**Flange-mounted inline helical gearbox for 1.5 kW motors**

**Who needs it and why**
- Builders of conveyors, mixers and elevators. They need a slow, strong drive that bolts to a machine wall, with the motor in line behind it.

**Must fit**
- Machine: IEC FF215 flange, 250 mm outside, 180 j6 spigot, four 14 mm holes on 215 mm.
- Coupling or sprocket: 35 k6 x 80 mm keyed shaft end.
- Motor: IEC 90 B5, 1.5 kW at 1,400 rpm. Flange 200 mm, spigot 130 mm, four M10 on 165 mm, shaft 24 x 50 mm with an 8 mm key. It weighs up to 20 kg, centred 150 mm behind its face.

**Targets**
- Output at 50 to 60 rpm, turning the motor's way, with at least 220 Nm.
- Light shocks: service factor 1.25.
- Radial pull of 4 kN at the middle of the shaft end.
- Motor face to shaft end: at most 340 mm.
- At most 160 mm below the shaft axis.
- At most 32 kg with oil.

**Use**
- Indoors, in dust and splashes, two shifts a day.
- Mounted level, shaft up or shaft down.
- No oil leaks, in service or in transit.
- Shaft seals renewable without opening the gear case.
- Shaft end protected from knocks until it is fitted.

**Business**
- 3,000 a year, mid-priced.
- We are a medium-sized drive maker with general machining, gear cutting and heat treatment. Outside suppliers cover castings, forgings, fabrications, sheet metal, mouldings, seals and standard parts.

# The design

**What the motor and the machine ask**

The motor gives 1,500 W / (2π × 1,400/60) = 10.2 Nm. An output of 50 to 60 rpm needs a ratio of 23 to 28. At about 25, with some 5% lost, the output carries 245 Nm.

The other large load is the 4 kN pull on the shaft end. It acts well ahead of any bearing, so the output shaft's support settles much of the layout.

**Two meshes and one centre distance**

A single pair of external gears can't put the output back on the motor's axis. Two pairs with equal centre distances can, and their two reversals keep the motor's direction. A third pair would reverse the output and add a shaft.

The centre distance is 66 mm. At 80 mm the first wheel would reach about 150 mm below the axis. Clearance, wall and joint take another 20 mm, which breaks the 160 mm limit. At 50 mm and the same face widths, flank pressure would rise by 66/50, or 32%. I estimate 1,300 MPa in the second stage at service factor 1.25, against 1,500 allowed, so 50 mm fails.

The first stage has 14 and 87 teeth at module 1.25. The second has 17 and 69 at module 1.5. The ratio is 87/14 × 69/17 = 25.2. An even split of about 5 and 5 would shrink the second pinion and raise its flank pressure by about 5%.

Helix angles of 17.0° and 12.2° bring both pairs to exactly 66 mm. Fourteen teeth would be slightly undercut without a profile shift. Both pinions have a shift of +0.3 and both wheels −0.3. Each pinion is 4 mm wider than its wheel, so small axial errors don't shorten the contact.

**Holding the output shaft on both sides of its wheel**

One option is to put both bearings ahead of the output wheel, 30 mm apart. The pull acts 67 mm ahead of the front bearing, which would then carry 4 × 97/30 = 12.9 kN from the pull alone. With the wheel between the bearings the span is 69.5 mm, and the figure falls to 4 × 136.5/69.5 = 7.9 kN.

The rear bearing therefore needs a support behind the wheel. A wall cast into the housing would block assembly, because the wheel is 108 mm across and the bearing bore only 72 mm. I use a separate cast-iron bridge on two ledges. The ledges stand 116 mm apart, so the wheel passes between them. Two dowels place the bridge and four M8 screws hold it.

The shaft is 42CrMo4. A 30 mm circle is left under the end keyway. On that circle 245 Nm gives 46 MPa of shear. The pull, 35 mm from the keyway's inner end, gives 53 MPa of bending. Fatigue is still to be worked out, with the notches and the wheel's keyway, where bending can be higher.

**A countershaft that cancels part of its thrust**

The second pinion is cut on the countershaft. As a separate gear on a 17 mm bore, it would have under 1 mm of metal between keyway and tooth root.

Both gears on this shaft have the same hand, so their thrusts oppose: about 1.0 kN less 0.3 kN. Two 30203 taper bearings take the rest. A shim sets 0.1 mm of play, which the cover gasket reduces as it settles.

**Taking the motor's shaft**

The motor shaft slides into a hollow input shaft. Its bearings have 40 mm bores because the corners of the socket's keyway reach 15.8 mm from the axis. A 35 mm seat would leave only 1.7 mm of wall.

The first pinion is a separate piece with a 14 mm shank pressed and keyed into this shaft. The hob can then run past both ends of the teeth; a pinion cut on the shaft would need run-out and more overhang.

An adapter carries the input shaft and the motor. Its 82 mm pilot enters the cover about 4 mm before the teeth meet, so the pinion goes in already centred.

**A housing open at the back**

A case split along the shafts would cut through the spigot, the seal seat and the bearing bores. A one-piece housing, closed by a rear cover, keeps the flange, spigot and both front bearing seats in one casting.

Walls are 6 mm and the flange 12 mm. Three ribs run from the rear rim to the flange, to carry the overhung motor. The belly steps in near the flange to clear the lower mounting nuts.

A sling round the housing could slip on its taper, so the top rib has a 10 mm hole for a lifting shackle. I estimate the gearbox's centre of mass 11 mm behind the hole and 110 mm below it, so it hangs about 6° off level. Its weight of 270 N bends the 5.5 mm of iron over the hole at about 10 MPa, and cast iron breaks at around 200. The hole must still be proved under load before release. The gearbox is lifted without the motor, which would tip it backward.

**Oil in three attitudes**

The first wheel runs deep in the sump and throws oil over the gears and bearings. Five M10 x 1 ports let the breather and drain move for upright mounting. The breather has a check valve that opens at 0.2 bar, so oil stays in during transport.

Both lip seals go in from outside. Their tracks are 39.85 mm, below the 40 mm bearing seats, so the bearings pass without scoring them.

**How the pieces are made at 3,000 a year**

- Housing, cover, adapter and bridge: sand-cast iron, then machined. They need draft, fillets and machining stock. The outer three are painted.
- Wheels: forged in 20MnCr5 with 7° of draft, then hobbed, shaved and carburised. The webs are thinner than the rims, to save mass.
- Countershaft and first pinion: 20MnCr5, turned, hobbed, shaved, carburised and ground on their seats.
- Output and input shafts: 42CrMo4, turned, with ground seats and hardened seal tracks.
- Spacer: turned C45.
- Gaskets: oil-proof jointing card, 0.4 mm, die-cut. The PET label is die-cut too.
- Shaft protector: moulded LDPE, gripping the shaft by three ribs.

Bearings, seals, keys, circlips, shims, dowels, screws and plugs are bought.

**Order of assembly**

1. Press the bridge dowels into the housing and push in the front taper cup.
2. Build the countershaft and the output shaft on the bench.
3. Put the output shaft in the bridge, lay the countershaft in mesh, lower the set in and screw down the bridge.
4. Gauge and shim the taper bearings, then fit the cover.
5. Build the adapter with input shaft, seal and motor bolts. Wind it into mesh and screw it down.
6. Fit output seal, key and plugs. Fill with oil, test-run, then add label and protector.

**Check against the brief**

- Speed and direction: met, 1,400/25.2 = 55.5 rpm, within 50 to 60, turning the motor's way.
- Torque: met, 245 Nm at 95% efficiency and still 232 Nm at 90%; the 220 Nm asked needs about 85%. Efficiency is an estimate to be measured.
- Service factor 1.25: to be tested. The flank pressure is a hand estimate. If hardening leaves the teeth one grade coarser it comes to about 1,425 MPa, close to the limit. A full calculation, tooth roots included, must come before the test.
- Radial pull: to be tested. If it acts the same way as the tooth force, the front 6208 carries 7.9 + 2.9 = 10.8 kN, counting the tilt from the wheel's thrust. With a rating of about 30 kN, its life is (30/10.8)³ = 21 million turns, or about 6,400 hours. That is little more than a year and a half of two shifts a day at full pull. The buyer must be asked whether it is enough; if not, the front bearing and its seat must grow.
- Length: met, 300 mm of 340.
- Depth below the axis: met, 144 mm of 160.
- Mass: met, 27.5 kg level, of 32. Upright mounting takes about a litre more oil, which gives about 28.4 kg.
- Interfaces: met as drawn, with a 250 mm flange, 180 j6 spigot, four 14 mm holes on 215 mm, a 35 k6 x 80 mm shaft end and an IEC 90 B5 motor face. The spigot's j6 band is only 0.025 mm, so every spigot is gauged in the chuck.
- Motor weight: to be tested for vibration. At the adapter joint it makes 196 N × 186 mm = 36 Nm, or about 0.3 kN a screw.
- Three attitudes: not shown yet. Upright, the top ball bearing stands above the oil and must be ordered sealed and greased, and the oil is filled by measure. That measure has yet to be set, so that oil reaches the upper taper bearing but not the breather.
- Leaks, dust and splashes: to be tested. The output seal, type A, has no dust lip and must first change to type AS.
- Seal renewal: met. The motor comes off for one seal, and the gearbox comes off the machine for the other.
- Shaft protection: to be tested in transit.
- Price: not costed.

Two more weak spots remain, and I accept only the last. A load can drive the gears backward, so the gearbox is released for hoists, elevators and rising conveyors only with a brake motor that holds the load. With its brake, that motor may weigh no more than 20 kg, centred at most 150 mm behind its face. One beyond those limits isn't released until the adapter joint has been worked out for it. The two lower motor bolts come out only with the adapter off.

design.py (build123d, millimetres) builds the pieces and their assembly, and ends with product, the parts list, where each made piece names the folder of its shop programs. Its other words: bodies: what moves as one, the first standing still; joins: how the copies of a body hold; joints: a tree, each at 0 in the pose drawn; loose: taken away before the rest moves; flexible: thin and springy; couples: gears, screws, belts and cables; order: each copy with the way it comes from, and how far; show: about six seconds of the product at work; stands: false if it is held, hung or bolted down; mounted: what a wall, door or bench holds; yearly: how many are made in a year; spec: the ratings, loads, sizes and flows of such a product; fills: oil, gas, sand, potting or vacuum in a vessel, not drawn; tolerances: datums, sizes and fits that matter, by piece. Part 1 of 2:

FILE: design.py
"""Flange-mounted inline helical gearbox: two stages, 25.22 to 1, 1.5 kW, IEC 90 B5 input, 35 mm output shaft.

Each piece has its axis along Z, which points to the output; Y is up. Sizes named _Z count from the output flange's face.
"""
from collections import namedtuple
from functools import cache
from math import acos, asin, atan, cos, degrees, pi, radians, sin, tan

from build123d import *


# Output flange, IEC FF215, and shaft end, 35 x 80 with a DIN 6885 key
FLANGE_D, FLANGE_T, FLANGE_PCD, FLANGE_HOLE = 250, 12, 215, 14
SPIGOT_D, SPIGOT_H = 180, 4
FLANGE_DRAFT, FLANGE_CROWN = 1, 600  # of its back, each way from the parting line
END_D, END_L, END_Z, END_FIT = 35, 80, 9, 0.01  # k6
END_TAP, END_TAP_L, END_DRILL_L, END_CENTRE_D = 12, 24, 32, 15

# Motor face, IEC 90 B5, for a shaft of 24 x 50
MOTOR_Z, MOTOR_D, MOTOR_T, MOTOR_PCD, MOTOR_HOLE = -211, 200, 12, 165, 11
RECESS_D, RECESS_H, SOCKET_D, SOCKET_L = 130.034, 4.5, 24.03, 47  # G7 and F7, since the motor's spigot and shaft are j6

# Gears
Gear = namedtuple("Gear", "module teeth shift helix width")
CENTRES, PRESSURE_ANGLE, THINNING, SHIFT, TIP_CHAMFER = 66, 20, 0.07, 0.3, 0.8
GRADE, CROWN = 7, 0.005  # ISO 1328 after hardening; every flank is shaved with this crown, and drawn straight
SLOPE_1, SLOPE_2 = 0.007, 0.012  # the pinions' flanks are eased by this toward their nearer bearing, for the shafts' bending
MODULE_1, TEETH_1, MODULE_2, TEETH_2 = 1.25, (14, 87), 1.5, (17, 69)
HELIX_1 = degrees(acos(MODULE_1 * sum(TEETH_1) / 2 / CENTRES))
HELIX_2 = degrees(acos(MODULE_2 * sum(TEETH_2) / 2 / CENTRES))
PINION_1, WHEEL_1 = Gear(MODULE_1, TEETH_1[0], SHIFT, -HELIX_1, 24), Gear(MODULE_1, TEETH_1[1], -SHIFT, HELIX_1, 20)
PINION_2, WHEEL_2 = Gear(MODULE_2, TEETH_2[0], SHIFT, HELIX_2, 40), Gear(MODULE_2, TEETH_2[1], -SHIFT, -HELIX_2, 36)
MESH_1_Z, MESH_2_Z = -116, -53
Hub = namedtuple("Hub", "bore d length rim_d web press")
HUB_1, HUB_2 = Hub(25, 40, 28, 94, 8, 0.035), Hub(40, 60, 44, 90, 20, 0.05)
FORGE_DRAFT = 7
KEY_PRESS, KEY_PLAY, SHANK_PRESS = 0.03, 0.06, 0.03  # keyways are P9 in shafts and D10 in hubs
START_PLAY = 0.05  # each gear slides until it has found its key, and only then grips
SNUG, CONE_SNUG = 0.007, 0.012  # seats of ball bearings (k5) and taper cones (m5); outer rings are a push fit in H6

# Bought parts
Ring = namedtuple("Ring", "bore d width")
B6208, B6207, B6008, B30203 = Ring(40, 80, 18), Ring(35, 72, 17), Ring(40, 68, 15), Ring(17, 40, 13.25)
CONE_W, CUP_W = 12, 11
OUTPUT_SEAL, INPUT_SEAL = Ring(40, 52, 7), Ring(40, 62, 7)
TRACK_D, SEAL_DEPTH, SEAL_STOP = 39.85, 8, 2.5  # DIN 3760; the tracks lie low in h11, so that the bearings pass over them freely
OUTPUT_LEAD_D, INPUT_LEAD_D = 38.8, 36.8  # where the lips' lead-ins begin; the output's leaves a shoulder for the driven hub
OUTPUT_SHIM, COUNTER_SHIM, INPUT_SHIM = Ring(56, 72, 1), Ring(28, 40, 1), Ring(55, 68, 1)  # shims are picked at assembly to set the end play
COVER_WASHER, MOTOR_WASHER, PLUG_RING = Ring(8.4, 16, 1.6), Ring(10.5, 20, 2), Ring(10.2, 14, 1)
Key = namedtuple("Key", "width height length in_shaft in_hub")  # DIN 6885; keyways are drawn without their corner radii
END_KEY, KEY_1, KEY_2, MOTOR_KEY = Key(10, 8, 70, 5, 3.3), Key(8, 7, 25, 4, 3.3), Key(12, 8, 36, 5, 3.3), Key(8, 7, 40, 4, 3.3)
SHANK_KEY = Key(5, 5, 14, 3, 2.3)
Clip = namedtuple("Clip", "groove slot t band lug gap hole")
BORE_CLIP, SHAFT_CLIP = Clip(71, 2.65, 2.5, -6.1, -7.8, 9.6, 3), Clip(23.9, 1.3, 1.2, 3, 4.4, 4.2, 2)
DOWEL_D, DOWEL_L, DOWEL_TIGHT, DOWEL_SLIP = 6, 16, 5.985, 6.02
PLUG_D, PLUG_PITCH, PLUG_L, PLUG_SPOT, PLUG_SPOT_H = 10, 1, 8, 16, 2
TAP_DRILL, CLEARANCE = {6: 5, 8: 6.8, 10: 9, 12: 10.2}, {6: 6.6, 8: 9}
TAP_L, DRILL_L, REAM_L = 16, 18, 9
LEAD_L, LEAD_ANGLE = 1.5, 30  # at the mouth of each bored seat
CUP_RELIEF_D, RELIEF_H = 34, 2.5  # room behind an outer ring for a puller's claws

# Housing: the sections of its rim and body are hulls of circles (height, radius)
RIM_LOBES = [(0, 91), (-46, 98)]
LOBES = [(0, 84), (-41, 89), (-CENTRES, 68.5)]
JOINT_Z, RIM_T, TAPER, BLEND = -137, 7, 1.5, 3
STEP_Z, CHEEK_Y, CHIN_R = -63, -47, 62  # the belly steps in to clear the lower flange nuts
CHEEK_EDGE = [(91, -58, JOINT_Z + 1), (87, -49, STEP_Z - 5)]  # a crease that fades from the rim to the step
RIB_T, RIB_Y, RIB_Z, RIB_SLOPE = 7, 5, -125, 16.5
LIFT_D, LIFT_Y, LIFT_Z = 10, 94, -78  # a shackle's hole through the top rib, drilled from the ports' side
PADS = [  # on the rim: where each ends, and half of its outline
    (-112, [(0, 70), (31, 70), (45, 100), (0, 100)]),
    (-113, [(40, 70), (57, 46), (80, 65), (80, 69)]),
    (-109, [(0, 8), (0, -24), (110, -21), (110, 5)]),
    (-116.5, [(0, -10), (0, -47), (110, -44), (110, -10)]),
    (-115, [(0, -65), (35, -65), (92, -105), (92, -122), (0, -125)]),
    (-121, [(0, -130), (9, -130), (12, -150), (0, -150)]),
]
WALL, FLOOR_Z, BOSS_Z, BOSS_WALL = 6, -8, -31, 8
LUG_R = 9
COVER_SCREWS = [(side * x, y) for x, y in [(58, 58), (88, -35), (57, -114)] for side in (1, -1)]
COVER_DOWELS = [(0, 84.5), (0, -136)]
# Plugged for level mounting (IM B5). The breather changes places with the cover's plug for shaft down (V1) and with the front plug
# for shaft up (V3); the other of the two is then the drain, and the uppermost ball bearing is fitted sealed and greased.
PORTS = {"breather": (69, 62, -85), "level": (92, -13, -121), "drain": (62, -119, -90), "front": (88, -22, -23)}
PORT_TAP_L = {"breather": 32, "level": 16, "drain": 14, "front": 14}
PORT_DRILL_L = {"breather": 36, "level": 20, "drain": 60, "front": 18}
SHELF_X, SHELF_Y, SHELF_L, SHELF_T = 58, -31, 70, 25

# Bearing bridge
BRIDGE_Z, BRIDGE_T, BRIDGE_WEB, BRIDGE_H, BRIDGE_EDGE, BRIDGE_LIP_D = -76, 12, 16, 25, 8.5, 60
BRIDGE_X, BRIDGE_Y, BRIDGE_PITCH, BRIDGE_PAD_W, BRIDGE_GAP, SEAT_R = 66, -25, 28, 22, 3, 10
SEAT_W, SEAT_L = 2 * (BRIDGE_X + BRIDGE_EDGE + BRIDGE_GAP), BRIDGE_PITCH + 2 * (BRIDGE_EDGE + BRIDGE_GAP)
BRIDGE_DOWELS = [(side * BRIDGE_X, BRIDGE_Y) for side in (1, -1)]
BRIDGE_SCREWS = [(x, y + way * BRIDGE_PITCH / 2) for x, y in BRIDGE_DOWELS for way in (1, -1)]

# Cover and motor adapter
DOME_LOBES = [(0, 71), (-42, 75)]
GASKET_T, COVER_T, DOME_H, COVER_H, SPOT_D, SPOT_H = 0.4, 11, 35, 37, 20, 1.5
COVER_PAD_Y, COVER_PAD_W, COVER_PAD_H = 24, 36, 3  # the rim is thicker between the upper and middle screws
COVER_PORT = (-38, -80)
COVER_Z = JOINT_Z - GASKET_T
ADAPTER_Z = COVER_Z - COVER_H - GASKET_T
NECK_D, NECK_H, RING_D, RING_H, NECK_RIB_T = 112, ADAPTER_Z - MOTOR_Z, 132, 15, 8
PILOT_D, PILOT_L, SLEEVE_H, SEAT_H, ADAPTER_PCD, ADAPTER_GRIP = 82, 23, 78, 18, 96, 13
GUIDE_L, PILOT_PLAY = 28, 0.02  # the pilot, g6, is centred before the teeth meet

# Shafts
SPACER = Ring(35.1, 46, 4)
OUTPUT_COLLAR, COUNTER_COLLAR, INPUT_COLLAR = 48, 30, 46
RUNOUT_D, RUNOUT_L = 23, 16  # room for the hob behind the second pinion
FRONT_Z = -27  # back of the front bearing
SPACER_Z = MESH_2_Z - HUB_2.length / 2
REAR_Z = SPACER_Z - SPACER.width - B6207.width  # back of the output shaft
COUNTER_Z, COUNTER_L = MESH_2_Z + PINION_2.width / 2, 106  # the countershaft's front shoulder, and from there to the rear one
WHEEL_1_AT = MESH_1_Z - COUNTER_Z
COLLAR_AT = WHEEL_1_AT + HUB_1.length / 2
INPUT_Z, INPUT_L, NOSE_D, NOSE_L = MESH_1_Z - PINION_1.width / 2, 78, 30, 13
SHANK_D, SHANK_L, SHANK_KEY_AT, SHANK_RELIEF_D, SHANK_RELIEF_AT = 14, 20, -11, 20, -22
RELIEF_D, RELIEF_W, CENTRE_D = 32, 4, 5
INPUT_SHOULDER = MOTOR_Z + SEAT_H + B6008.width - INPUT_Z
END_PLAY, TAPER_PLAY = 0.2, 0.1  # a set of 8 to 25% in the cover gasket leaves the taper bearings 0.07 to 0
CLIP_H = INPUT_Z - NOSE_L - MOTOR_Z + INPUT_SHIM.width + END_PLAY
GROOVE_H = CLIP_H + BORE_CLIP.t - BORE_CLIP.slot
BRIDGE_SEAT_H = BRIDGE_Z - REAR_Z + OUTPUT_SHIM.width + END_PLAY
COVER_SEAT_H = COVER_Z - COUNTER_Z + COUNTER_L + B30203.width + COUNTER_SHIM.width + TAPER_PLAY
CUP_BOSS_H = 1  # from the cover's joint face to the mouth of its bearing seat
HOUSING_BORES = [(B6208.d, B6208.d - 10, 0, FRONT_Z + B6208.width), (B30203.d, CUP_RELIEF_D, -CENTRES, COUNTER_Z + B30203.width)]  # seat, relief, height, floor

# Shaft protector and label
CAP_WALL, CAP_LIP_D, CAP_DRAFT, CAP_BLEND, CAP_VENT_D = 1.2, 48.5, 0.6, 1.5, 5
CAP_PLAY, CAP_RIB_R, CAP_GRIP = 0.9, 2, 0.26  # three ribs grip the shaft, and the wall bows between them
LABEL_W, LABEL_H, LABEL_T, LABEL_Y, LABEL_Z = 33, 25, 0.2, -22, -87

AXIS_HEIGHT = RIM_LOBES[1][1] - RIM_LOBES[1][0]
BASE, FLIP = (Align.CENTER, Align.CENTER, Align.MIN), Rot(0, 180, 0)


def pitch_r(gear):
    return gear.module * gear.teeth / 2 / cos(radians(gear.helix))


def tip_r(gear):
    return round(pitch_r(gear) + gear.module * (1 + gear.shift), 2)


def square(pcd):
    """Four places at 45 degrees on a pitch circle."""
    return [(pcd / 2 * cos(radians(a)), pcd / 2 * sin(radians(a))) for a in range(45, 360, 90)]


def step(d, start, end, lead=1, root=0.8):
    """One diameter of a turned outline. Outlines are (radius, z, corner): a corner over 0 is a radius, under 0 a chamfer."""
    return [(d / 2, start, -lead), (d / 2, end, root)]


def eased_step(first, d, start, rise, end, lead=1, root=0.8):
    """A press seat that begins at the smaller diameter first, and rises to d over 1 mm."""
    return [*step(first, start, rise, lead, 0), *step(d, rise + (1 if end > start else -1), end, 0, root)]


def gear_seat(bore, press, key, middle, start, end):
    """It grips once the hub is over the round end of the key."""
    return eased_step(bore - START_PLAY, bore + press, start, middle - (key.length - key.width) / 2 - 1, end, root=0.6)


def seal_seat(seal, face, way, end):
    """A lip seal's bore with its lead-in and its stop."""
    r, floor = seal.d / 2, face + way * SEAL_DEPTH
    return [(r + 0.35, face, 0), *step(seal.d, face + way, floor, 0, 0.5), (r - SEAL_STOP, floor, 0), (r - SEAL_STOP, end, 0)]


OUTPUT_FRONT = [*step(END_D + END_FIT, END_Z + END_L, END_Z, root=0.6), (OUTPUT_LEAD_D / 2, END_Z, 0),
                *eased_step(TRACK_D, B6208.bore + SNUG, END_Z - 1.5, FRONT_Z + B6208.width + 2, FRONT_Z, 0), (OUTPUT_COLLAR / 2, FRONT_Z, -0.5)]
OUTPUT_REAR = [*step(B6207.bore + SNUG, REAR_Z, SPACER_Z + 1), *gear_seat(HUB_2.bore, HUB_2.press, KEY_2, MESH_2_Z, SPACER_Z + 1, SPACER_Z + HUB_2.length),
               (OUTPUT_COLLAR / 2, SPACER_Z + HUB_2.length, -0.5)]
COUNTER_FRONT = [*step(B30203.bore + CONE_SNUG, CONE_W, 0), (tip_r(PINION_2), 0, -TIP_CHAMFER)]
COUNTER_REAR = [*step(B30203.bore + CONE_SNUG, -COUNTER_L - CONE_W, -COUNTER_L), *gear_seat(HUB_1.bore, HUB_1.press, KEY_1, WHEEL_1_AT, -COUNTER_L, COLLAR_AT),
                (COUNTER_COLLAR / 2, COLLAR_AT, -0.3)]
COUNTER_NECK = [(COUNTER_COLLAR / 2, COLLAR_AT + 4, 0), *step(RUNOUT_D, -PINION_2.width - RUNOUT_L, -PINION_2.width, 0, 0), (tip_r(PINION_2), -PINION_2.width, 0)]
INPUT_FRONT = [*step(NOSE_D, 0, -NOSE_L), *step(B6008.bore + SNUG, -NOSE_L, -NOSE_L - B6008.width), (INPUT_COLLAR / 2, -NOSE_L - B6008.width, -0.5)]
INPUT_REAR = [(INPUT_LEAD_D / 2, -INPUT_L, 0), *eased_step(TRACK_D, B6008.bore + SNUG, 3.5 - INPUT_L, INPUT_SHOULDER - B6008.width - 2, INPUT_SHOULDER, 0),
              (INPUT_COLLAR / 2, INPUT_SHOULDER, -0.5)]
SHANK = gear_seat(SHANK_D, SHANK_PRESS, SHANK_KEY, SHANK_KEY_AT, -SHANK_L, 0)
SHANK_BORE = step(SHANK_D, 0, -SHANK_L - 3, root=0.5)
SOCKET = step(SOCKET_D, -INPUT_L, SOCKET_L + RELIEF_W - INPUT_L, root=0)
SLEEVE = [*step(PILOT_D - 2, SLEEVE_H, NECK_H + GUIDE_L + 3, root=0), *step(PILOT_D - PILOT_PLAY, NECK_H + GUIDE_L, NECK_H, 0, 0.5)]
SLEEVE_BORE = [*step(B6008.d, SLEEVE_H, SEAT_H, 0.8, 0.5), (INPUT_SEAL.d / 2 - SEAL_STOP, SEAT_H, -0.3)]
RECESS = [*step(RECESS_D, 0, RECESS_H, 0.5, 0.5), *seal_seat(INPUT_SEAL, RECESS_H, 1, SEAT_H + 1)]
OUTPUT_SEAL_SEAT = seal_seat(OUTPUT_SEAL, SPIGOT_H, -1, FLOOR_Z)
FLANGE_EDGE = [(FLANGE_D / 2 - 1.6, 1, 0), (FLANGE_D / 2 + 1, -1.6, 0)]


def turned(outline):
    """A closed outline revolved about Z."""
    with BuildPart() as body:
        with BuildSketch(Plane.XZ) as half:
            with BuildLine():
                Polyline(*[(r, z) for r, z, _ in outline], close=True)
            make_face()
            for r, z, corner in outline:
                if corner:
                    (fillet if corner > 0 else chamfer)(half.vertices().sort_by_distance((r, z))[0], abs(corner))
        revolve(axis=Axis.Z)
    return body.part


def tube(bore, d, width, inner=0, outer=0, z=0):
    """A ring with its inner and outer edges chamfered."""
    return turned([(bore / 2, z, -inner), (d / 2, z, -outer), (d / 2, z + width, -outer), (bore / 2, z + width, -inner)])


def centre_hole(z, way, d=CENTRE_D):
    """A 60 degree centre in a shaft's end, from the axis outward."""
    return [(0, z + way * d / 2 / tan(radians(30)), 0), (d / 2, z, 0)]


def blind_hole(d, length, drill, depth):
    """A tapped or reamed hole along +Z, with its drilling and the drill's point."""
    return turned([(0, 0, 0), (d / 2, 0, 0), (d / 2, length, 0), (drill / 2, length, 0), (drill / 2, depth, 0), (0, depth + drill / 2 * tan(radians(20)), 0)])


def tapped(d):
    return blind_hole(d, TAP_L, TAP_DRILL[d], DRILL_L)


def dowel_hole(d):
    return blind_hole(d, REAM_L, DOWEL_D - 0.2, REAM_L + 1)


def bored(d, mouth, floor):
    """A seat along +Z with its lead-in."""
    return turned([(0, mouth, 0), (d / 2 + LEAD_L * tan(radians(LEAD_ANGLE)), mouth, 0), *step(d, mouth + LEAD_L, floor, 0, 0), (0, floor, 0)])


def teeth(gear):
    """An involute helical gear about z = 0, where a tooth points along X."""
    r, helix = pitch_r(gear), radians(gear.helix)
    angle = atan(tan(radians(PRESSURE_ANGLE)) / cos(helix))
    base, root, tip = r * cos(angle), r - gear.module * (1.25 - gear.shift), tip_r(gear)
    half = (pi / 2 + 2 * gear.shift * tan(radians(PRESSURE_ANGLE))) / gear.teeth - THINNING / 2 / r + tan(angle) - angle
    twist, corner = degrees(gear.width * tan(helix) / r), 0.3 * gear.module
    start = max(base, root + corner)
    flank = [(q, half - tan(acos(base / q)) + acos(base / q)) for q in (start + (tip - start) * (k / 4) ** 1.5 for k in range(5))]
    foot = (root, flank[0][1] + corner / root)

    def at(place, tooth, side):
        return Vector(place[0], 0).rotate(Axis.Z, 360 * tooth / gear.teeth + side * degrees(place[1]) - twist / 2)

    edges = []
    for k in range(gear.teeth):
        for side in (1, -1):
            edges.append(Edge.make_spline([at(p, k, side) for p in flank]))
            edges.append(Edge.make_tangent_arc(at(flank[0], k, side), -(edges[-1] % 0), at(foot, k, side)))
        edges.append(Edge.make_three_point_arc(at(flank[-1], k, -1), at((tip, 0), k, 1), at(flank[-1], k, 1)))
        edges.append(Edge.make_three_point_arc(at(foot, k, 1), at((root, 0), k + 0.5, 1), at(foot, k + 1, -1)))
    cut = Solid.extrude_linear_with_rotation(Pos(0, 0, -gear.width / 2) * Face(Wire(edges)), (0, 0, -gear.width / 2), (0, 0, gear.width), twist)
    return cut & tube(0, 2 * tip + 1, gear.width + 1, outer=TIP_CHAMFER + 1, z=-(gear.width + 1) / 2)


def key_seat(key, d, z):
    """A closed keyway on the +X side of a shaft."""
    with BuildPart() as seat:
        with BuildSketch(Plane.YZ.offset(d / 2 - key.in_shaft)):
            with Locations((0, z)):
                SlotOverall(key.length + 0.2, key.width - KEY_PRESS, rotation=90)
        extrude(amount=key.height)
    return seat.part


def key_slot(key, d, start, end):
    """An open keyway on the +X side of a bore."""
    with BuildPart() as slot:
        with Locations((0, 0, start)):
            Box(d / 2 + key.in_hub, key.width + KEY_PLAY, end - start, align=(Align.MIN, Align.CENTER, Align.MIN))
    return slot.part


def egg(out, lobes=LOBES):
    """The hull of circles that stand one under the other, grown by out."""
    leans = [degrees(asin((r1 - r0) / (y0 - y1))) for (y0, r0), (y1, r1) in zip(lobes, lobes[1:])]

    def on(lobe, lean, side):
        y, r = lobes[lobe]
        return side * (r + out) * cos(radians(lean)), y + (r + out) * sin(radians(lean))

    with BuildSketch() as section:
        with BuildLine():
            ThreePointArc(on(0, leans[0], 1), on(0, 90, 1), on(0, leans[0], -1))
            ThreePointArc(on(-1, leans[-1], 1), on(-1, -90, 1), on(-1, leans[-1], -1))
            for side in (1, -1):
                for k, lean in enumerate(leans):
                    Line(on(k, lean, side), on(k + 1, lean, side))
                    if k:
                        ThreePointArc(on(k, leans[k - 1], side), on(k, 0, side), on(k, lean, side))
        make_face()
    return section.sketch


def barrel(out, front):
    """The tapered body from the joint to front, grown by out."""
    with BuildPart() as body:
        with BuildSketch(Plane.XY.offset(JOINT_Z)):
            add(egg(out))
        extrude(amount=front - JOINT_Z, taper=TAPER)
        with BuildPart(mode=Mode.SUBTRACT) as relief:
            with BuildSketch(Plane.XY.offset(STEP_Z + out)) as section:
                Polygon((-100, -150), (100, -150), (100, CHEEK_Y - out + 2), (0, CHEEK_Y - out - 12), (-100, CHEEK_Y - out + 2), align=None)
                with Locations(Location((0, -CHIN_R), 90)):
                    Circle(CHIN_R + out, mode=Mode.SUBTRACT)
                fillet(section.vertices().sort_by_distance((0, 0))[:2], 2 * BLEND)
            extrude(amount=-STEP_Z - out)
            fillet(relief.edges().group_by(Axis.Z)[0], BLEND)
        fillet([e for e in body.edges(Select.NEW) if e.center().Z < front - 1], 2 * BLEND + out / 2)
    return body.part


def housing_rim():
    """The rim at the joint, with its pads for screws, dowels and plugs."""
    middle = extrude(Pos(0, 0, JOINT_Z) * egg(BLEND), -JOINT_Z, mode=Mode.PRIVATE)

    def crosses(shape):
        return shape.center().Z > JOINT_Z + 1 and len({middle.is_inside(v) for v in shape.vertices()}) == 2

    with BuildPart() as rim:
        with Locations((0, 0, JOINT_Z)):
            Cylinder(AXIS_HEIGHT + 1, RIM_T, align=BASE)
        for z, half in PADS:
            with BuildSketch(Plane.XY.offset(JOINT_Z)):
                Polygon(*half, align=None)
                mirror(about=Plane.YZ)
            extrude(amount=z - JOINT_Z, dir=(0, 0, 1))
        with BuildSketch(Plane.XY.offset(JOINT_Z)):
            add(egg(0, RIM_LOBES))
            add(egg(-1), mode=Mode.SUBTRACT)
        extrude(amount=-JOINT_Z, mode=Mode.INTERSECT)
        fillet(rim.edges().filter_by(crosses), BLEND + 0.5)
        fillet([e for e in rim.faces().filter_by(crosses).edges() if not any(map(middle.is_inside, e.vertices()))], BLEND - 0.5)
        with BuildSketch(Plane.XY.offset(JOINT_Z)):
            add(egg(0))
        extrude(amount=max(z for z, _ in PADS) + BLEND + 1 - JOINT_Z, taper=TAPER)
        fillet([e for e in rim.edges(Select.NEW) if e.center().Z > JOINT_Z + 1], BLEND)
    return rim.part


@cache
def housing_outside():
    with BuildPart() as rib:
        with BuildSketch(Plane((0, RIM_LOBES[0][1], RIB_Z)).rotated((-RIB_SLOPE, 0, 0))) as section:
            Trapezoid(RIB_T + 2.5, 50, 90 - TAPER, align=(Align.CENTER, Align.MAX))
            fillet(section.vertices().group_by(Axis.Y)[-1], 2)
        extrude(amount=-JOINT_Z, both=True)
        split(bisect_by=Plane.XY.offset(JOINT_Z))
        split(bisect_by=Plane.XY.offset(-FLANGE_T / 2), keep=Keep.BOTTOM)
    with BuildPart() as body:
        add(barrel(0, -FLANGE_T / 2))
        with Locations(Location(), Location((0, RIB_Y), 90), Location((0, RIB_Y), -90)):
            add(rib.part)
        fillet([e for e in body.edges(Select.NEW) if JOINT_Z + 0.01 < e.center().Z < -FLANGE_T], BLEND)
        x, y, z = PORTS["front"]
        with BuildPart():
            with BuildSketch(Plane.YZ.offset(x + PLUG_SPOT_H)):
                SlotCenterPoint((y, 0), (y, z), PLUG_SPOT + 5)
            extrude(amount=-2 * WALL, taper=-TAPER)
            split(bisect_by=Plane.XY.offset(-FLANGE_T / 2), keep=Keep.BOTTOM)
        fillet([e for e in body.edges(Select.NEW) if e.center().Z < -FLANGE_T], BLEND)
        with BuildSketch(Plane.XZ) as flange:
            back = [(x, (abs(x) - square(FLANGE_PCD)[0][0]) * tan(radians(FLANGE_DRAFT)) - FLANGE_T) for x in (-AXIS_HEIGHT, 0, AXIS_HEIGHT)]
            Polygon(*back, (AXIS_HEIGHT, 0), (-AXIS_HEIGHT, 0), align=None)
            fillet(flange.vertices().sort_by(Axis.Y)[0], FLANGE_CROWN)
        extrude(amount=AXIS_HEIGHT, both=True)
        fillet(body.edges(Select.NEW), BLEND)
        add(tube(FLANGE_D, 2 * FLANGE_D, 2 * FLANGE_T, z=-2 * FLANGE_T), mode=Mode.SUBTRACT)
        for x, y, z in (PORTS["breather"], PORTS["drain"]):
            with Locations(Plane.YZ * Pos(y, z)):
                Cone(PLUG_SPOT / 2 + 4.5, PLUG_SPOT / 2 + 2.5, x + PLUG_SPOT_H, align=BASE)
            fillet(body.edges(Select.NEW), BLEND)
        add(housing_rim())
        with BuildPart():
            for x, y, z in CHEEK_EDGE:
                with BuildSketch(Plane((x, y, z))) as crease:
                    Polygon((0, 0), (-4, 26), (-9, -10), align=None)
                    fillet(crease.vertices().sort_by(Axis.X)[-1], 2 * BLEND)
            loft()
            mirror(about=Plane.YZ)
    return body.part


@cache
def housing_room():
    """The oil room as cored."""
    with BuildPart() as room:
        add(barrel(-WALL, FLOOR_Z))
        with BuildSketch(Plane.XY.offset(BOSS_Z)) as bosses:
            Circle(B6208.d / 2 + BOSS_WALL)
            with Locations((0, -CENTRES)):
                Circle(B30203.d / 2 + BOSS_WALL)
            fillet(bosses.vertices().sort_by_distance((0, -B6208.d / 2))[:2], 2 * BLEND)
        extrude(amount=-BOSS_Z, mode=Mode.SUBTRACT)
        fillet(room.edges().group_by(Axis.Z)[-1], BLEND)
        with BuildPart(mode=Mode.SUBTRACT) as lugs:
            with Locations(*[(x, y, JOINT_Z) for x, y in COVER_SCREWS]):
                Cylinder(LUG_R, 2 * (DRILL_L + WALL))
            with Locations(*[(side * (SHELF_X + 20), SHELF_Y, BRIDGE_Z - 2) for side in (1, -1)]):
                Box(40, SHELF_L, SHELF_T, align=BASE)
            fillet(lugs.faces().filter_by(GeomType.PLANE).edges(), BLEND)
        fillet([e for e in room.edges(Select.NEW) if e.center().Z > JOINT_Z + 1], BLEND - 0.5)
    return room.part


def make_housing():
    with BuildPart() as housing:
        add(housing_outside())
        add(turned([(0, 0, 0), (SPIGOT_D / 2, 0, 0), (SPIGOT_D / 2, SPIGOT_H, -0.5), (0, SPIGOT_H, 0)]))
        add(housing_room(), mode=Mode.SUBTRACT)
        add([turned([*OUTPUT_SEAL_SEAT, (0, FLOOR_Z, 0), (0, SPIGOT_H, 0)]), turned([*FLANGE_EDGE, (FLANGE_D / 2 + 1, 1, 0)])], mode=Mode.SUBTRACT)
        with Locations(*square(FLANGE_PCD)):
            Hole(FLANGE_HOLE / 2, FLANGE_T + BLEND + 2)
        with Locations(Plane.YZ * Pos(LIFT_Y, LIFT_Z)):
            Cylinder(LIFT_D / 2, 3 * RIB_T, mode=Mode.SUBTRACT)
        for d, relief, y, z in HOUSING_BORES:
            with Locations((0, y)):
                add([bored(d, BOSS_Z, z), tube(0, relief, RELIEF_H, z=z)], mode=Mode.SUBTRACT)
        with BuildSketch(Plane.XY.offset(BRIDGE_Z)):
            with Locations((0, BRIDGE_Y)):
                RectangleRounded(SEAT_W, SEAT_L, SEAT_R)
        extrude(amount=-2 * BLEND, mode=Mode.SUBTRACT)
        for places, z, hole in ((COVER_SCREWS, JOINT_Z, tapped(8)), (COVER_DOWELS, JOINT_Z, dowel_hole(DOWEL_SLIP)),
                                (BRIDGE_SCREWS, BRIDGE_Z, tapped(8)), (BRIDGE_DOWELS, BRIDGE_Z, dowel_hole(DOWEL_TIGHT))):
            with Locations(*[(x, y, z) for x, y in places]):
                add(hole, mode=Mode.SUBTRACT)
        for name, (x, y, z) in PORTS.items():
            with Locations(Plane.YZ * Pos(y, z, x + WALL)):
                CounterBoreHole(PLUG_D / 2, PLUG_SPOT / 2, WALL, WALL + PORT_TAP_L[name])
                Hole(TAP_DRILL[PLUG_D] / 2, WALL + PORT_DRILL_L[name])
    return housing.part


def cover_form(rim_t, stock):
    """A rim of this thickness, with the dome."""
    with BuildPart() as cover:
        with BuildSketch(Plane.XY.offset(-stock)):
            add(egg(0, RIM_LOBES))
        extrude(amount=rim_t + stock, taper=TAPER)
        fillet(cover.edges().group_by(Axis.Z)[-1], 2)
        with BuildSketch(Plane.XY.offset(COVER_T)):
            add(egg(0, DOME_LOBES))
        extrude(amount=DOME_H - COVER_T, taper=2)
        fillet(cover.faces().filter_by(Axis.Z).sort_by(Axis.Z)[1].inner_wires().edges(), BLEND)
        fillet(cover.edges().group_by(Axis.Z)[-1], 8)
    return cover.part


def cover_outside(stock=0):
    """The cover as moulded, with stock on its joint faces and plug boss. Z runs from the joint toward the motor."""
    with BuildPart() as cover:
        with BuildSketch(Plane.YZ):
            with Locations((COVER_PAD_Y, COVER_T + COVER_PAD_H)):
                Trapezoid(COVER_PAD_W + COVER_T, COVER_T, 45)
        extrude(amount=AXIS_HEIGHT, both=True)
        add(cover_form(COVER_T + COVER_PAD_H, stock), mode=Mode.INTERSECT)
        add(cover_form(COVER_T, stock))
        for place, foot in (((0, 0), NECK_D / 2 + 0.1), (COVER_PORT, PLUG_SPOT / 2 + 1)):
            with Locations(place):
                add(turned([(0, DOME_H - 1, 0), (foot + BLEND, DOME_H, 0), (foot, DOME_H, 2), (foot - (COVER_H - DOME_H + stock) / 20, COVER_H + stock, 0), (0, COVER_H + stock, 0)]))
    return cover.part


def cover_room():
    """The hollow round the cover's two bosses, as cored."""
    with BuildPart() as room:
        with BuildSketch(Plane.XY.offset(-BLEND)):
            add(egg(-WALL, DOME_LOBES))
        extrude(amount=DOME_H - WALL - 1 + BLEND, taper=2)
        with Locations((0, 0, COVER_H - PILOT_L)):
            Cone(NECK_D / 2 - 2, NECK_D / 2 - 1, PILOT_L, align=BASE, mode=Mode.SUBTRACT)
        with Locations((0, -CENTRES, CUP_BOSS_H)):
            Cone(B30203.d / 2 + BOSS_WALL, B30203.d / 2 + BOSS_WALL + 1.5, DOME_H, align=BASE, mode=Mode.SUBTRACT)
        fillet(room.edges().group_by(Axis.Z)[-1], BLEND)
    return room.part


def make_cover():
    with BuildPart() as cover:
        add(cover_outside())
        add(cover_room(), mode=Mode.SUBTRACT)
        add(FLIP * bored(PILOT_D, -COVER_H, 0), mode=Mode.SUBTRACT)
        with Locations((0, -CENTRES)):
            add([bored(B30203.d, CUP_BOSS_H, COVER_SEAT_H), tube(0, CUP_RELIEF_D, RELIEF_H, z=COVER_SEAT_H)], mode=Mode.SUBTRACT)
        with Locations(COVER_PORT):
            Hole(PLUG_D / 2)
        with Locations(*[(x, y, DOME_H) for x, y in COVER_SCREWS]):
            CounterBoreHole(CLEARANCE[8] / 2, SPOT_D / 2, DOME_H - COVER_T + SPOT_H)
        with Locations(*COVER_DOWELS):
            Hole(DOWEL_TIGHT / 2)  # the pressed dowels shut their holes against oil
        with Locations(*[Pos(x, y, COVER_H) * FLIP for x, y in square(ADAPTER_PCD)]):
            add(tapped(6), mode=Mode.SUBTRACT)
    return cover.part


def adapter_neck(stock=0):
    """The cast neck with a rib above and below, on the back of the motor flange."""
    with BuildPart() as neck:
        with BuildSketch(Plane.XY.offset(RING_H)) as section:
            Circle(NECK_D / 2 + 0.7)
            SlotOverall(RING_D - 2, NECK_RIB_T, rotation=90)
            fillet(section.vertices().filter_by(lambda v: abs(v.X) < NECK_RIB_T).sort_by_distance((0, 0))[:4], BLEND)
        extrude(amount=NECK_H - RING_H + stock, taper=2)
        with Locations((0, 0, MOTOR_T)):
            Cylinder(RING_D / 2 + BLEND, RING_H - MOTOR_T, align=BASE)
        fillet(neck.faces().filter_by(Axis.Z).sort_by(Axis.Z)[1].inner_wires().edges(), BLEND - 0.5)
    return neck.part


def make_motor_adapter():
    with BuildPart() as adapter:
        add(turned([*RECESS[-2::-1], (MOTOR_D / 2, 0, -1), (MOTOR_D / 2, MOTOR_T, -1.5), (RING_D / 2, MOTOR_T, 0.8), (RING_D / 2, RING_H, 0),
                    (ADAPTER_PCD / 2, RING_H, 0), (ADAPTER_PCD / 2, NECK_H, 0), *SLEEVE[::-1], *SLEEVE_BORE]))
        add(adapter_neck() & tube(PILOT_D, RING_D, SLEEVE_H))
        with Locations((0, 0, GROOVE_H)):
            Cylinder(BORE_CLIP.groove / 2, BORE_CLIP.slot, align=BASE, mode=Mode.SUBTRACT)
        with Locations(*square(MOTOR_PCD)):
            Hole(MOTOR_HOLE / 2)
        with Locations(*[Pos(x, y) * FLIP for x, y in square(ADAPTER_PCD)]):
            CounterBoreHole(CLEARANCE[6] / 2, MOTOR_HOLE / 2, NECK_H - ADAPTER_GRIP)
    return adapter.part


def bridge_casting(stock=0):
    """The web that carries the rear output bearing. Z runs from its seat toward the motor."""
    with BuildPart() as bridge:
        with BuildSketch(Plane.XY.offset(-stock)):
            with Locations((0, BRIDGE_Y)):
                RectangleRounded(2 * (BRIDGE_X + BRIDGE_EDGE), BRIDGE_PITCH + 2 * BRIDGE_EDGE, BRIDGE_EDGE)
        extrude(amount=BRIDGE_WEB + stock, taper=TAPER)
        with BuildSketch(Plane.XY.offset(-stock).rotated((0, 0, 90))):
            Circle(B6207.d / 2 + BOSS_WALL)
        extrude(amount=BRIDGE_H + stock, taper=TAPER)
        fillet([e for e in bridge.edges(Select.NEW) if e.center().Z > 1], BLEND)
        fillet(bridge.edges().group_by(Axis.Z)[-1], 2)
    return bridge.part


def make_bearing_bridge():
    with BuildPart() as bridge:
        add(bridge_casting())
        Hole(BRIDGE_LIP_D / 2)
        add(bored(B6207.d, 0, BRIDGE_SEAT_H), mode=Mode.SUBTRACT)
        with Locations(*[(x, y, BRIDGE_T) for x, y in BRIDGE_DOWELS]):
            Box(BRIDGE_PAD_W, 2 * BRIDGE_PITCH, BRIDGE_WEB, align=BASE, mode=Mode.SUBTRACT)
        with Locations(*BRIDGE_DOWELS):
            Hole(DOWEL_SLIP / 2)
        with Locations(*BRIDGE_SCREWS):
            Hole(CLEARANCE[8] / 2)
    return bridge.part


def make_output_shaft():
    with BuildPart() as shaft:
        add(turned([*centre_hole(REAR_Z, 1), *OUTPUT_REAR, *OUTPUT_FRONT[::-1], *centre_hole(END_Z + END_L, -1, END_CENTRE_D)[::-1]]))
        with Locations(Pos(0, 0, END_Z + END_L) * FLIP):
            add(blind_hole(END_TAP, END_TAP_L, TAP_DRILL[END_TAP], END_DRILL_L), mode=Mode.SUBTRACT)
        add(key_seat(END_KEY, END_D, END_Z + END_L / 2), mode=Mode.SUBTRACT)
        add(key_seat(KEY_2, HUB_2.bore, MESH_2_Z), mode=Mode.SUBTRACT)
    return shaft.part


def make_countershaft():
    with BuildPart() as shaft:
        with Locations((0, 0, -PINION_2.width / 2)):
            add(teeth(PINION_2))
        add(turned([*centre_hole(CONE_W, -1), *COUNTER_FRONT[:2], (B30203.bore / 2 + 1, 0, 0), (0, -1, 0)]))
        add(turned([*centre_hole(-COUNTER_L - CONE_W, 1), *COUNTER_REAR, *COUNTER_NECK[:3], (0, -PINION_2.width, 0)]))
        add(tube(SHAFT_CLIP.groove, HUB_1.d, SHAFT_CLIP.slot, z=WHEEL_1_AT - HUB_1.length / 2 - SHAFT_CLIP.slot), mode=Mode.SUBTRACT)
        add(key_seat(KEY_1, HUB_1.bore, WHEEL_1_AT), mode=Mode.SUBTRACT)
    return shaft.part


def make_input_shaft():
    with BuildPart() as shaft:
        add(turned([(0, SHANK_BORE[1][1], 0), *SHANK_BORE[::-1], *INPUT_FRONT, *INPUT_REAR[::-1], *SOCKET, (0, SOCKET[1][1], 0)]))
        add([key_slot(MOTOR_KEY, SOCKET_D, -INPUT_L, SOCKET_L - INPUT_L), key_slot(SHANK_KEY, SHANK_D, SHANK_RELIEF_AT, 0)], mode=Mode.SUBTRACT)
        # Room for the slotting tool's chips
        add([tube(0, RELIEF_D, RELIEF_W, z=SOCKET_L - INPUT_L), tube(0, SHANK_RELIEF_D, RELIEF_W, z=SHANK_RELIEF_AT)], mode=Mode.SUBTRACT)
    return shaft.part


def make_input_pinion():
    with BuildPart() as pinion:
        with Locations((0, 0, PINION_1.width / 2)):
            add(teeth(PINION_1))
        add(turned([(0, -SHANK_L, 0), *SHANK, (SHANK_D / 2 + 0.8, 0, 0), (0, 1, 0)]))
        add(key_seat(SHANK_KEY, SHANK_D, SHANK_KEY_AT), mode=Mode.SUBTRACT)
    return pinion.part


def dish(gear, hub, side):
    """The forged hollow between hub and rim, on one side of a wheel."""
    slope, high = tan(radians(FORGE_DRAFT)), hub.length / 2 + 3
    return turned([(hub.d / 2 - 3 * slope, side * high, 0), (hub.d / 2 + (hub.length - hub.web) / 2 * slope, side * hub.web / 2, 4),
                   (hub.rim_d / 2 - (gear.width - hub.web) / 2 * slope, side * hub.web / 2, 4), (hub.rim_d / 2 + (high - gear.width / 2) * slope, side * high, 0)])


def wheel(gear, hub, key):
    with BuildPart() as body:
        add(teeth(gear))
        Cylinder(hub.d / 2 + 2, hub.length)
        add([dish(gear, hub, side) for side in (1, -1)], mode=Mode.SUBTRACT)
        Hole(hub.bore / 2)
        chamfer(body.edges(Select.LAST).filter_by(GeomType.CIRCLE), 1)
        add(key_slot(key, hub.bore, -hub.length / 2, hub.length / 2), mode=Mode.SUBTRACT)
    return body.part


def make_first_wheel():
    return wheel(WHEEL_1, HUB_1, KEY_1)


def make_output_wheel():
    return wheel(WHEEL_2, HUB_2, KEY_2)


def make_spacer():
    return tube(*SPACER, 0.3, 0.3)


def make_cover_gasket():
    with BuildPart() as gasket:
        with BuildSketch():
            add(egg(0, RIM_LOBES))
            with BuildSketch(mode=Mode.SUBTRACT) as opening:
                add(egg(-WALL))
                with Locations(*COVER_SCREWS):
                    Circle(LUG_R, mode=Mode.SUBTRACT)
                fillet(opening.vertices(Select.LAST).filter_by(lambda v: v.distance_to(egg(-WALL).wire()) < 0.01), BLEND)
            with Locations(*COVER_SCREWS):
                Circle(CLEARANCE[8] / 2, mode=Mode.SUBTRACT)
            with Locations(*COVER_DOWELS):
                Circle(CLEARANCE[6] / 2, mode=Mode.SUBTRACT)
        extrude(amount=GASKET_T)
    return gasket.part


def make_adapter_gasket():
    with BuildPart() as gasket:
        with BuildSketch():
            Circle(NECK_D / 2)
            Circle(PILOT_D / 2 + 0.5, mode=Mode.SUBTRACT)
            with Locations(*square(ADAPTER_PCD)):
                Circle(CLEARANCE[6] / 2, mode=Mode.SUBTRACT)
        extrude(amount=GASKET_T)
    return gasket.part


def cap_form(wall):
    """The protector's inside, or with wall its outside: round the shaft end and its key."""
    r, flare = END_D / 2 + CAP_PLAY + wall, END_L * tan(radians(CAP_DRAFT))
    with BuildPart() as form:
        add(turned([(0, 0, 0), (r + flare, 0, 0), (r, END_L + wall, 0.6 + wall / 2), (0, END_L + wall, 0)]))
        with BuildSketch():  # channel for the key
            RectangleRounded(r + END_KEY.in_hub + flare, END_KEY.width + 0.4 + 2 * (wall + flare), 1 + wall, align=(Align.MIN, Align.CENTER))
        extrude(amount=END_L - 3 + wall, taper=CAP_DRAFT)
        if not wall:
            with PolarLocations(END_D / 2 - CAP_GRIP + CAP_RIB_R, 3, 60):
                Cone(CAP_RIB_R - flare, CAP_RIB_R, END_L, align=BASE, mode=Mode.SUBTRACT)
    return form.part


def make_shaft_protector():
    with BuildPart() as cap:
        add(cap_form(CAP_WALL))
        r = END_D / 2 + CAP_PLAY + CAP_WALL + 0.75
        add(turned([(0, 0, 0), (CAP_LIP_D / 2, 0, 0), (CAP_LIP_D / 2 - 0.2, CAP_WALL, 0), (r, CAP_WALL, CAP_BLEND), (r, 2 * CAP_BLEND, 0), (0, 2 * CAP_BLEND, 0)]))
        add(cap_form(0), mode=Mode.SUBTRACT)
        Hole(CAP_VENT_D / 2)
    return cap.part


def make_label():
    with BuildPart() as label:
        with BuildSketch():
            RectangleRounded(LABEL_W, LABEL_H, 2)
        extrude(amount=LABEL_T)
    return label.part


def ball_track(size, play=0):
    """The ring that the balls sweep; it passes thrust from one raceway to the other."""
    return Pos(0, 0, size.width / 2) * Torus((size.bore + size.d) / 4, 0.15 * (size.d - size.bore) + play)


def make_inner_ring(size):
    return tube(size.bore, size.bore + 0.32 * (size.d - size.bore), size.width, inner=1) - ball_track(size, 0.05)


def make_outer_ring(size):
    """With the balls and cage."""
    return tube(size.bore + 0.32 * (size.d - size.bore) + 0.1, size.d, size.width, 0.3, 0.6) + ball_track(size)


def make_taper_cup():
    return turned([(15.45, 0, 0), (B30203.d / 2, 0, 1), (B30203.d / 2, CUP_W, 0), (18.02, CUP_W, 0)])


def make_taper_cone():
    """With the rollers and cage."""
    back, front = B30203.width, B30203.width - CONE_W
    return turned([(B30203.bore / 2, front, 0), (11.5, front, 0), (11.5, 2.8, 0), (15.93, 2.2, 0), (17.79, 10.2, 0), (14, 11, 0), (14, back, 0), (B30203.bore / 2, back, 1)])


def make_seal(size):
    """DIN 3760 lip seal: the air side lies on z = 0."""
    r, out, w = TRACK_D / 2, size.d / 2, size.width  # as fitted, without the overlap of lip and case or the garter spring
    return turned([(r + 1.5, 0, 0), (out, 0, -0.5), (out, w, -0.7), (out - 1.8, w, 0), (out - 1.8, 2, 0), (r + 2.6, 2, 0), (r + 2.6, w - 0.4, 0), (r + 1.6, w - 0.4, 0), (r, w - 2, 0), (r + 1.5, 2, 0)])


def make_key(key):
    with BuildPart() as body:
        with BuildSketch():
            SlotOverall(key.length, key.width)
        extrude(amount=key.height)
        chamfer(body.faces().filter_by(Axis.Z).edges(), 0.3)
    return body.part


def make_circlip(clip):
    """Sprung into its groove; band and lug are negative in a bore."""
    r, across = clip.groove / 2, clip.gap / 2 + clip.hole
    with BuildPart() as ring:
        with BuildSketch():
            for width, keep in ((clip.lug, across + clip.hole), (0.8 * clip.band, 2 * r)):
                with BuildSketch():
                    Circle(max(r, r + width))
                    Circle(min(r, r + width), mode=Mode.SUBTRACT)
                    with Locations((0, -r)):
                        Rectangle(2 * keep, 3 * keep, mode=Mode.INTERSECT)
            Rectangle(clip.gap, 2 * r, align=(Align.CENTER, Align.MAX), mode=Mode.SUBTRACT)
            with Locations(*[(side * across, -((r + 0.55 * clip.lug) ** 2 - across**2) ** 0.5) for side in (1, -1)]):
                Circle(clip.hole / 2, mode=Mode.SUBTRACT)
        extrude(amount=clip.t)
    return ring.part


def hexagon(flats, height):
    with BuildPart() as head:
        with BuildSketch():
            RegularPolygon(flats / 2, 6, major_radius=False)
        extrude(amount=height)
        add(turned([(0, 0, 0), (0.6 * flats, 0, -0.11 * flats), (0.6 * flats, height, -0.11 * flats), (0, height, 0)]), mode=Mode.INTERSECT)
    return head.part


def make_screw(d, length, head, socket=0):
    with BuildPart() as screw:
        add([head, turned([(0, 0, 0), (0, -length, 0), (d / 2, -length, -0.6), (d / 2, 0, 0)])])
        if socket:
            with BuildSketch(screw.faces().sort_by(Axis.Z)[-1]):
                RegularPolygon(socket / 2, 6, major_radius=False)
            extrude(amount=-0.55 * d, mode=Mode.SUBTRACT)
    return screw.part


def make_nut():
    with BuildPart() as nut:
        add(hexagon(16, 8.4))
        Hole(5)
    return nut.part


def make_breather():
    with BuildPart() as plug:
        add(make_screw(PLUG_D, PLUG_L, hexagon(13, 6)))
        add(turned([(0, 0, 0), (7, 0, 0), (7, 1.5, 0), (5.5, 1.5, 0), (5.5, 13, 2), (0, 13, 0)]))
        Hole(1.5, 10.5)
        with Locations(Plane.XZ * Pos(0, 8.5)):
            Hole(1)
    return plug.part


def make_dowel():
    return tube(0, DOWEL_D, DOWEL_L, outer=0.6)


def make_spare_plug():
    return make_screw(PLUG_D, PLUG_L, tube(0, PLUG_RING.d, 3) + hexagon(10, 9))


def at(z, x=0, y=0, turn=0):
    """A place in the product, from one in the housing."""
    return Pos(0, 0, AXIS_HEIGHT) * Plane.YZ.location * Pos(x, y, z) * Rot(0, 0, turn)

# Each shaft is turned so that its teeth stand in the gaps of their mates.
OUTPUT_TURN = -20
COUNTER_TURN = 90 - (180 - WHEEL_2.teeth * (270 - OUTPUT_TURN)) % 360 / PINION_2.teeth
INPUT_TURN = 270 - (180 - WHEEL_1.teeth * (90 - COUNTER_TURN)) % 360 / PINION_1.teeth
LEAN = asin((LOBES[1][1] - LOBES[0][1]) / -LOBES[1][0])
FLANK = Plane((-LOBES[0][1] / cos(LEAN), 0, JOINT_Z), (-sin(LEAN), -cos(LEAN), 0), (-cos(LEAN), sin(LEAN), tan(radians(TAPER))))

if __name__ == "__main__":
    side, along = Plane.YZ.location, Rot(0, 90, 0)
    port = {name: at(z, x, y) * side for name, (x, y, z) in PORTS.items()}
    port["cover"] = at(COVER_Z) * FLIP * Pos(*COVER_PORT, COVER_H)
    tapers = [at(COUNTER_Z + B30203.width, 0, -CENTRES) * FLIP, at(COUNTER_Z - COUNTER_L - B30203.width, 0, -CENTRES)]
    inputs = [at(MOTOR_Z + SEAT_H), at(INPUT_Z - NOSE_L - B6008.width)]
    dowel = make_dowel()
    assembly = Compound(children=[
        at(0) * make_housing(),  # Housing-1
        at(COVER_Z) * make_cover_gasket(),  # Cover gasket-1
        at(COVER_Z) * FLIP * make_cover(),  # Cover-1
        at(ADAPTER_Z) * make_adapter_gasket(),  # Adapter gasket-1
        at(MOTOR_Z) * make_motor_adapter(),  # Motor adapter-1
        at(BRIDGE_Z) * FLIP * make_bearing_bridge(),  # Bearing bridge-1
        at(0) * FLANK.location * Pos(-LABEL_Y, LABEL_Z - JOINT_Z) * Rot(0, 0, 90) * make_label(),  # Label-1
        at(0, turn=OUTPUT_TURN) * make_output_shaft(),  # Output shaft-1
        at(MESH_2_Z, turn=OUTPUT_TURN) * make_output_wheel(),  # Output wheel-1
        at(MESH_2_Z, turn=OUTPUT_TURN) * Pos(HUB_2.bore / 2 - KEY_2.in_shaft, 0) * along * make_key(KEY_2),  # Output wheel key-1
        at(END_Z + END_L / 2, turn=OUTPUT_TURN) * Pos(END_D / 2 - END_KEY.in_shaft, 0) * along * make_key(END_KEY),  # Shaft end key-1
        at(END_Z, turn=OUTPUT_TURN) * make_shaft_protector(),  # Shaft protector-1
        at(REAR_Z + B6207.width) * make_spacer(),  # Spacer-1
        at(FRONT_Z) * make_inner_ring(B6208),  # Front bearing inner ring-1
        at(FRONT_Z) * make_outer_ring(B6208),  # Front bearing outer ring-1
        at(REAR_Z) * make_inner_ring(B6207),  # Rear bearing inner ring-1
        at(REAR_Z) * make_outer_ring(B6207),  # Rear bearing outer ring-1
        at(BRIDGE_Z - BRIDGE_SEAT_H) * tube(*OUTPUT_SHIM),  # Output shim-1
        at(SPIGOT_H - SEAL_DEPTH + OUTPUT_SEAL.width) * FLIP * make_seal(OUTPUT_SEAL),  # Output seal-1
        at(COUNTER_Z, 0, -CENTRES, COUNTER_TURN) * make_countershaft(),  # Countershaft-1
        at(MESH_1_Z, 0, -CENTRES, COUNTER_TURN) * make_first_wheel(),  # First wheel-1
        at(MESH_1_Z, 0, -CENTRES, COUNTER_TURN) * Pos(HUB_1.bore / 2 - KEY_1.in_shaft, 0) * along * make_key(KEY_1),  # First wheel key-1
        at(MESH_1_Z - HUB_1.length / 2 - SHAFT_CLIP.t, 0, -CENTRES) * make_circlip(SHAFT_CLIP),  # Shaft circlip-1
        *[place * make_taper_cone() for place in tapers],  # Taper bearing inner ring
        *[place * make_taper_cup() for place in tapers],  # Taper bearing outer ring
        tapers[1] * Pos(0, 0, -COUNTER_SHIM.width) * tube(*COUNTER_SHIM),  # Countershaft shim-1
        at(INPUT_Z, turn=INPUT_TURN) * make_input_shaft(),  # Input shaft-1
        at(INPUT_Z, turn=INPUT_TURN) * make_input_pinion(),  # Input pinion-1
        at(INPUT_Z + SHANK_KEY_AT, turn=INPUT_TURN) * Pos(SHANK_D / 2 - SHANK_KEY.in_shaft, 0) * along * make_key(SHANK_KEY),  # Pinion key-1
        *[place * make_inner_ring(B6008) for place in inputs],  # Input bearing inner ring
        *[place * make_outer_ring(B6008) for place in inputs],  # Input bearing outer ring
        at(INPUT_Z - NOSE_L) * tube(*INPUT_SHIM),  # Input shim-1
        at(MOTOR_Z + CLIP_H) * make_circlip(BORE_CLIP),  # Bore circlip-1
        at(MOTOR_Z + RECESS_H + SEAL_DEPTH - INPUT_SEAL.width) * make_seal(INPUT_SEAL),  # Input seal-1
        *[at(BRIDGE_Z - DOWEL_L / 2, x, y) * dowel for x, y in BRIDGE_DOWELS],  # Dowel
        *[at(JOINT_Z - DOWEL_L / 2, x, y) * dowel for x, y in COVER_DOWELS],  # Dowel
        *[at(BRIDGE_Z - BRIDGE_T, x, y) * FLIP * make_screw(8, 25, tube(0, 13, 8, outer=0.4), 6) for x, y in BRIDGE_SCREWS],  # Bridge screw, thread lock
        *[at(ADAPTER_Z - ADAPTER_GRIP, x, y) * FLIP * make_screw(6, 25, tube(0, 10, 6, outer=0.3), 5) for x, y in square(ADAPTER_PCD)],  # Adapter screw, thread lock
        *[at(COVER_Z - COVER_T + SPOT_H, x, y) * FLIP * tube(*COVER_WASHER) for x, y in COVER_SCREWS],  # Cover washer
        *[at(COVER_Z - COVER_T + SPOT_H - COVER_WASHER.width, x, y) * FLIP * make_screw(8, 25, hexagon(13, 5.3)) for x, y in COVER_SCREWS],  # Cover screw, thread lock
        *[at(MOTOR_Z + MOTOR_T, x, y, 30) * make_screw(10, 35, hexagon(16, 6.4)) for x, y in square(MOTOR_PCD)],  # Motor bolt
        *[at(MOTOR_Z, x, y) * FLIP * tube(*MOTOR_WASHER) for x, y in square(MOTOR_PCD)],  # Motor washer
        *[at(MOTOR_Z - MOTOR_WASHER.width, x, y) * FLIP * make_nut() for x, y in square(MOTOR_PCD)],  # Motor nut
        *[place * tube(*PLUG_RING) for place in port.values()],  # Sealing ring
        port["breather"] * Pos(0, 0, PLUG_RING.width) * make_breather(),  # Breather-1
        port["level"] * Pos(0, 0, PLUG_RING.width) * make_screw(PLUG_D, PLUG_L, tube(0, PLUG_RING.d, 3), 5),  # Level plug-1
        port["drain"] * Pos(0, 0, PLUG_RING.width) * make_screw(PLUG_D, PLUG_L, tube(0, PLUG_RING.d, 3), 5),  # Drain plug-1
        *[port[name] * Pos(0, 0, PLUG_RING.width) * make_spare_plug() for name in ("front", "cover")],  # Spare plug
    ])

BLUE, GREEN, GEAR_STEEL = "#1f5694 paint", "#3f7f6a card", "case-hardening steel 20MnCr5"
FRONT, BACK, FAR = [1, 0, 0], [-1, 0, 0], [0, 1, 0]
PLUG_THREAD = [{"male": True, "d": PLUG_D, "pitch": PLUG_PITCH, "from": [0, 0, 0], "to": [0, 0, -PLUG_L]}]


def bought(name, material, finish, grams, **more):
    return {"bought": name, "material": material, "finish": finish, "grams": grams, **more}


def copies(name, *numbers):
    return [f"{name}-{n}" for n in numbers]


def rings(name, n=1):
    return [f"{name} bearing inner ring-{n}", f"{name} bearing outer ring-{n}"]


def put(what, way, travel, **more):
    return {"put": what if isinstance(what, list) else [what], "from": way, "travel": travel, **more}


def fit(d, x, y, z, size="H6", position=0.025):
    """A bored, reamed or ground hole that locates."""
    return {"at": [x, y, z], "d": d, "size": size, "position": position, "ra": 1.6}


def dowels(d, places, z):
    return [fit(d, x, y, z + 5, position=0.03) for x, y in places]


def journal(d, z, size="js5", position=0.01, ra=0.4):
    """A seat, track or spigot on the piece's axis."""
    return {"at": [-d / 2, 0, z], "size": size, "position": position, "ra": ra}


def limits(face, register, *features):
    """A piece's close sizes, from a point on each of its two datums."""
    return {"general": "ISO 2768-mK", "datums": [face, register], "features": list(features)}


def radial(turn):
    return [0, cos(radians(turn)), sin(radians(turn))]


product = {
    "name": "Flange-mounted inline helical gearbox",
    "yearly": 3000,
    "pieces": {
        "Housing": {"folder": "housing", "material": "cast iron", "finish": BLUE},  # flange face and spigot are masked and stay bare
        "Cover": {"folder": "cover", "material": "cast iron", "finish": BLUE},
        "Motor adapter": {"folder": "motor_adapter", "material": "cast iron", "finish": BLUE},
        "Bearing bridge": {"folder": "bearing_bridge", "material": "cast iron", "finish": "cast iron"},
        "Output shaft": {"folder": "output_shaft", "material": "alloy steel 42CrMo4", "finish": "ground steel"},
        "Input shaft": {"folder": "input_shaft", "material": "alloy steel 42CrMo4", "finish": "ground steel"},
        "Countershaft": {"folder": "countershaft", "material": GEAR_STEEL, "finish": "steel"},
        "Input pinion": {"folder": "input_pinion", "material": GEAR_STEEL, "finish": "steel"},
        "First wheel": {"folder": "first_wheel", "material": GEAR_STEEL, "finish": "steel"},
        "Output wheel": {"folder": "output_wheel", "material": GEAR_STEEL, "finish": "steel"},
        "Spacer": {"folder": "spacer", "material": "steel C45", "finish": "steel"},
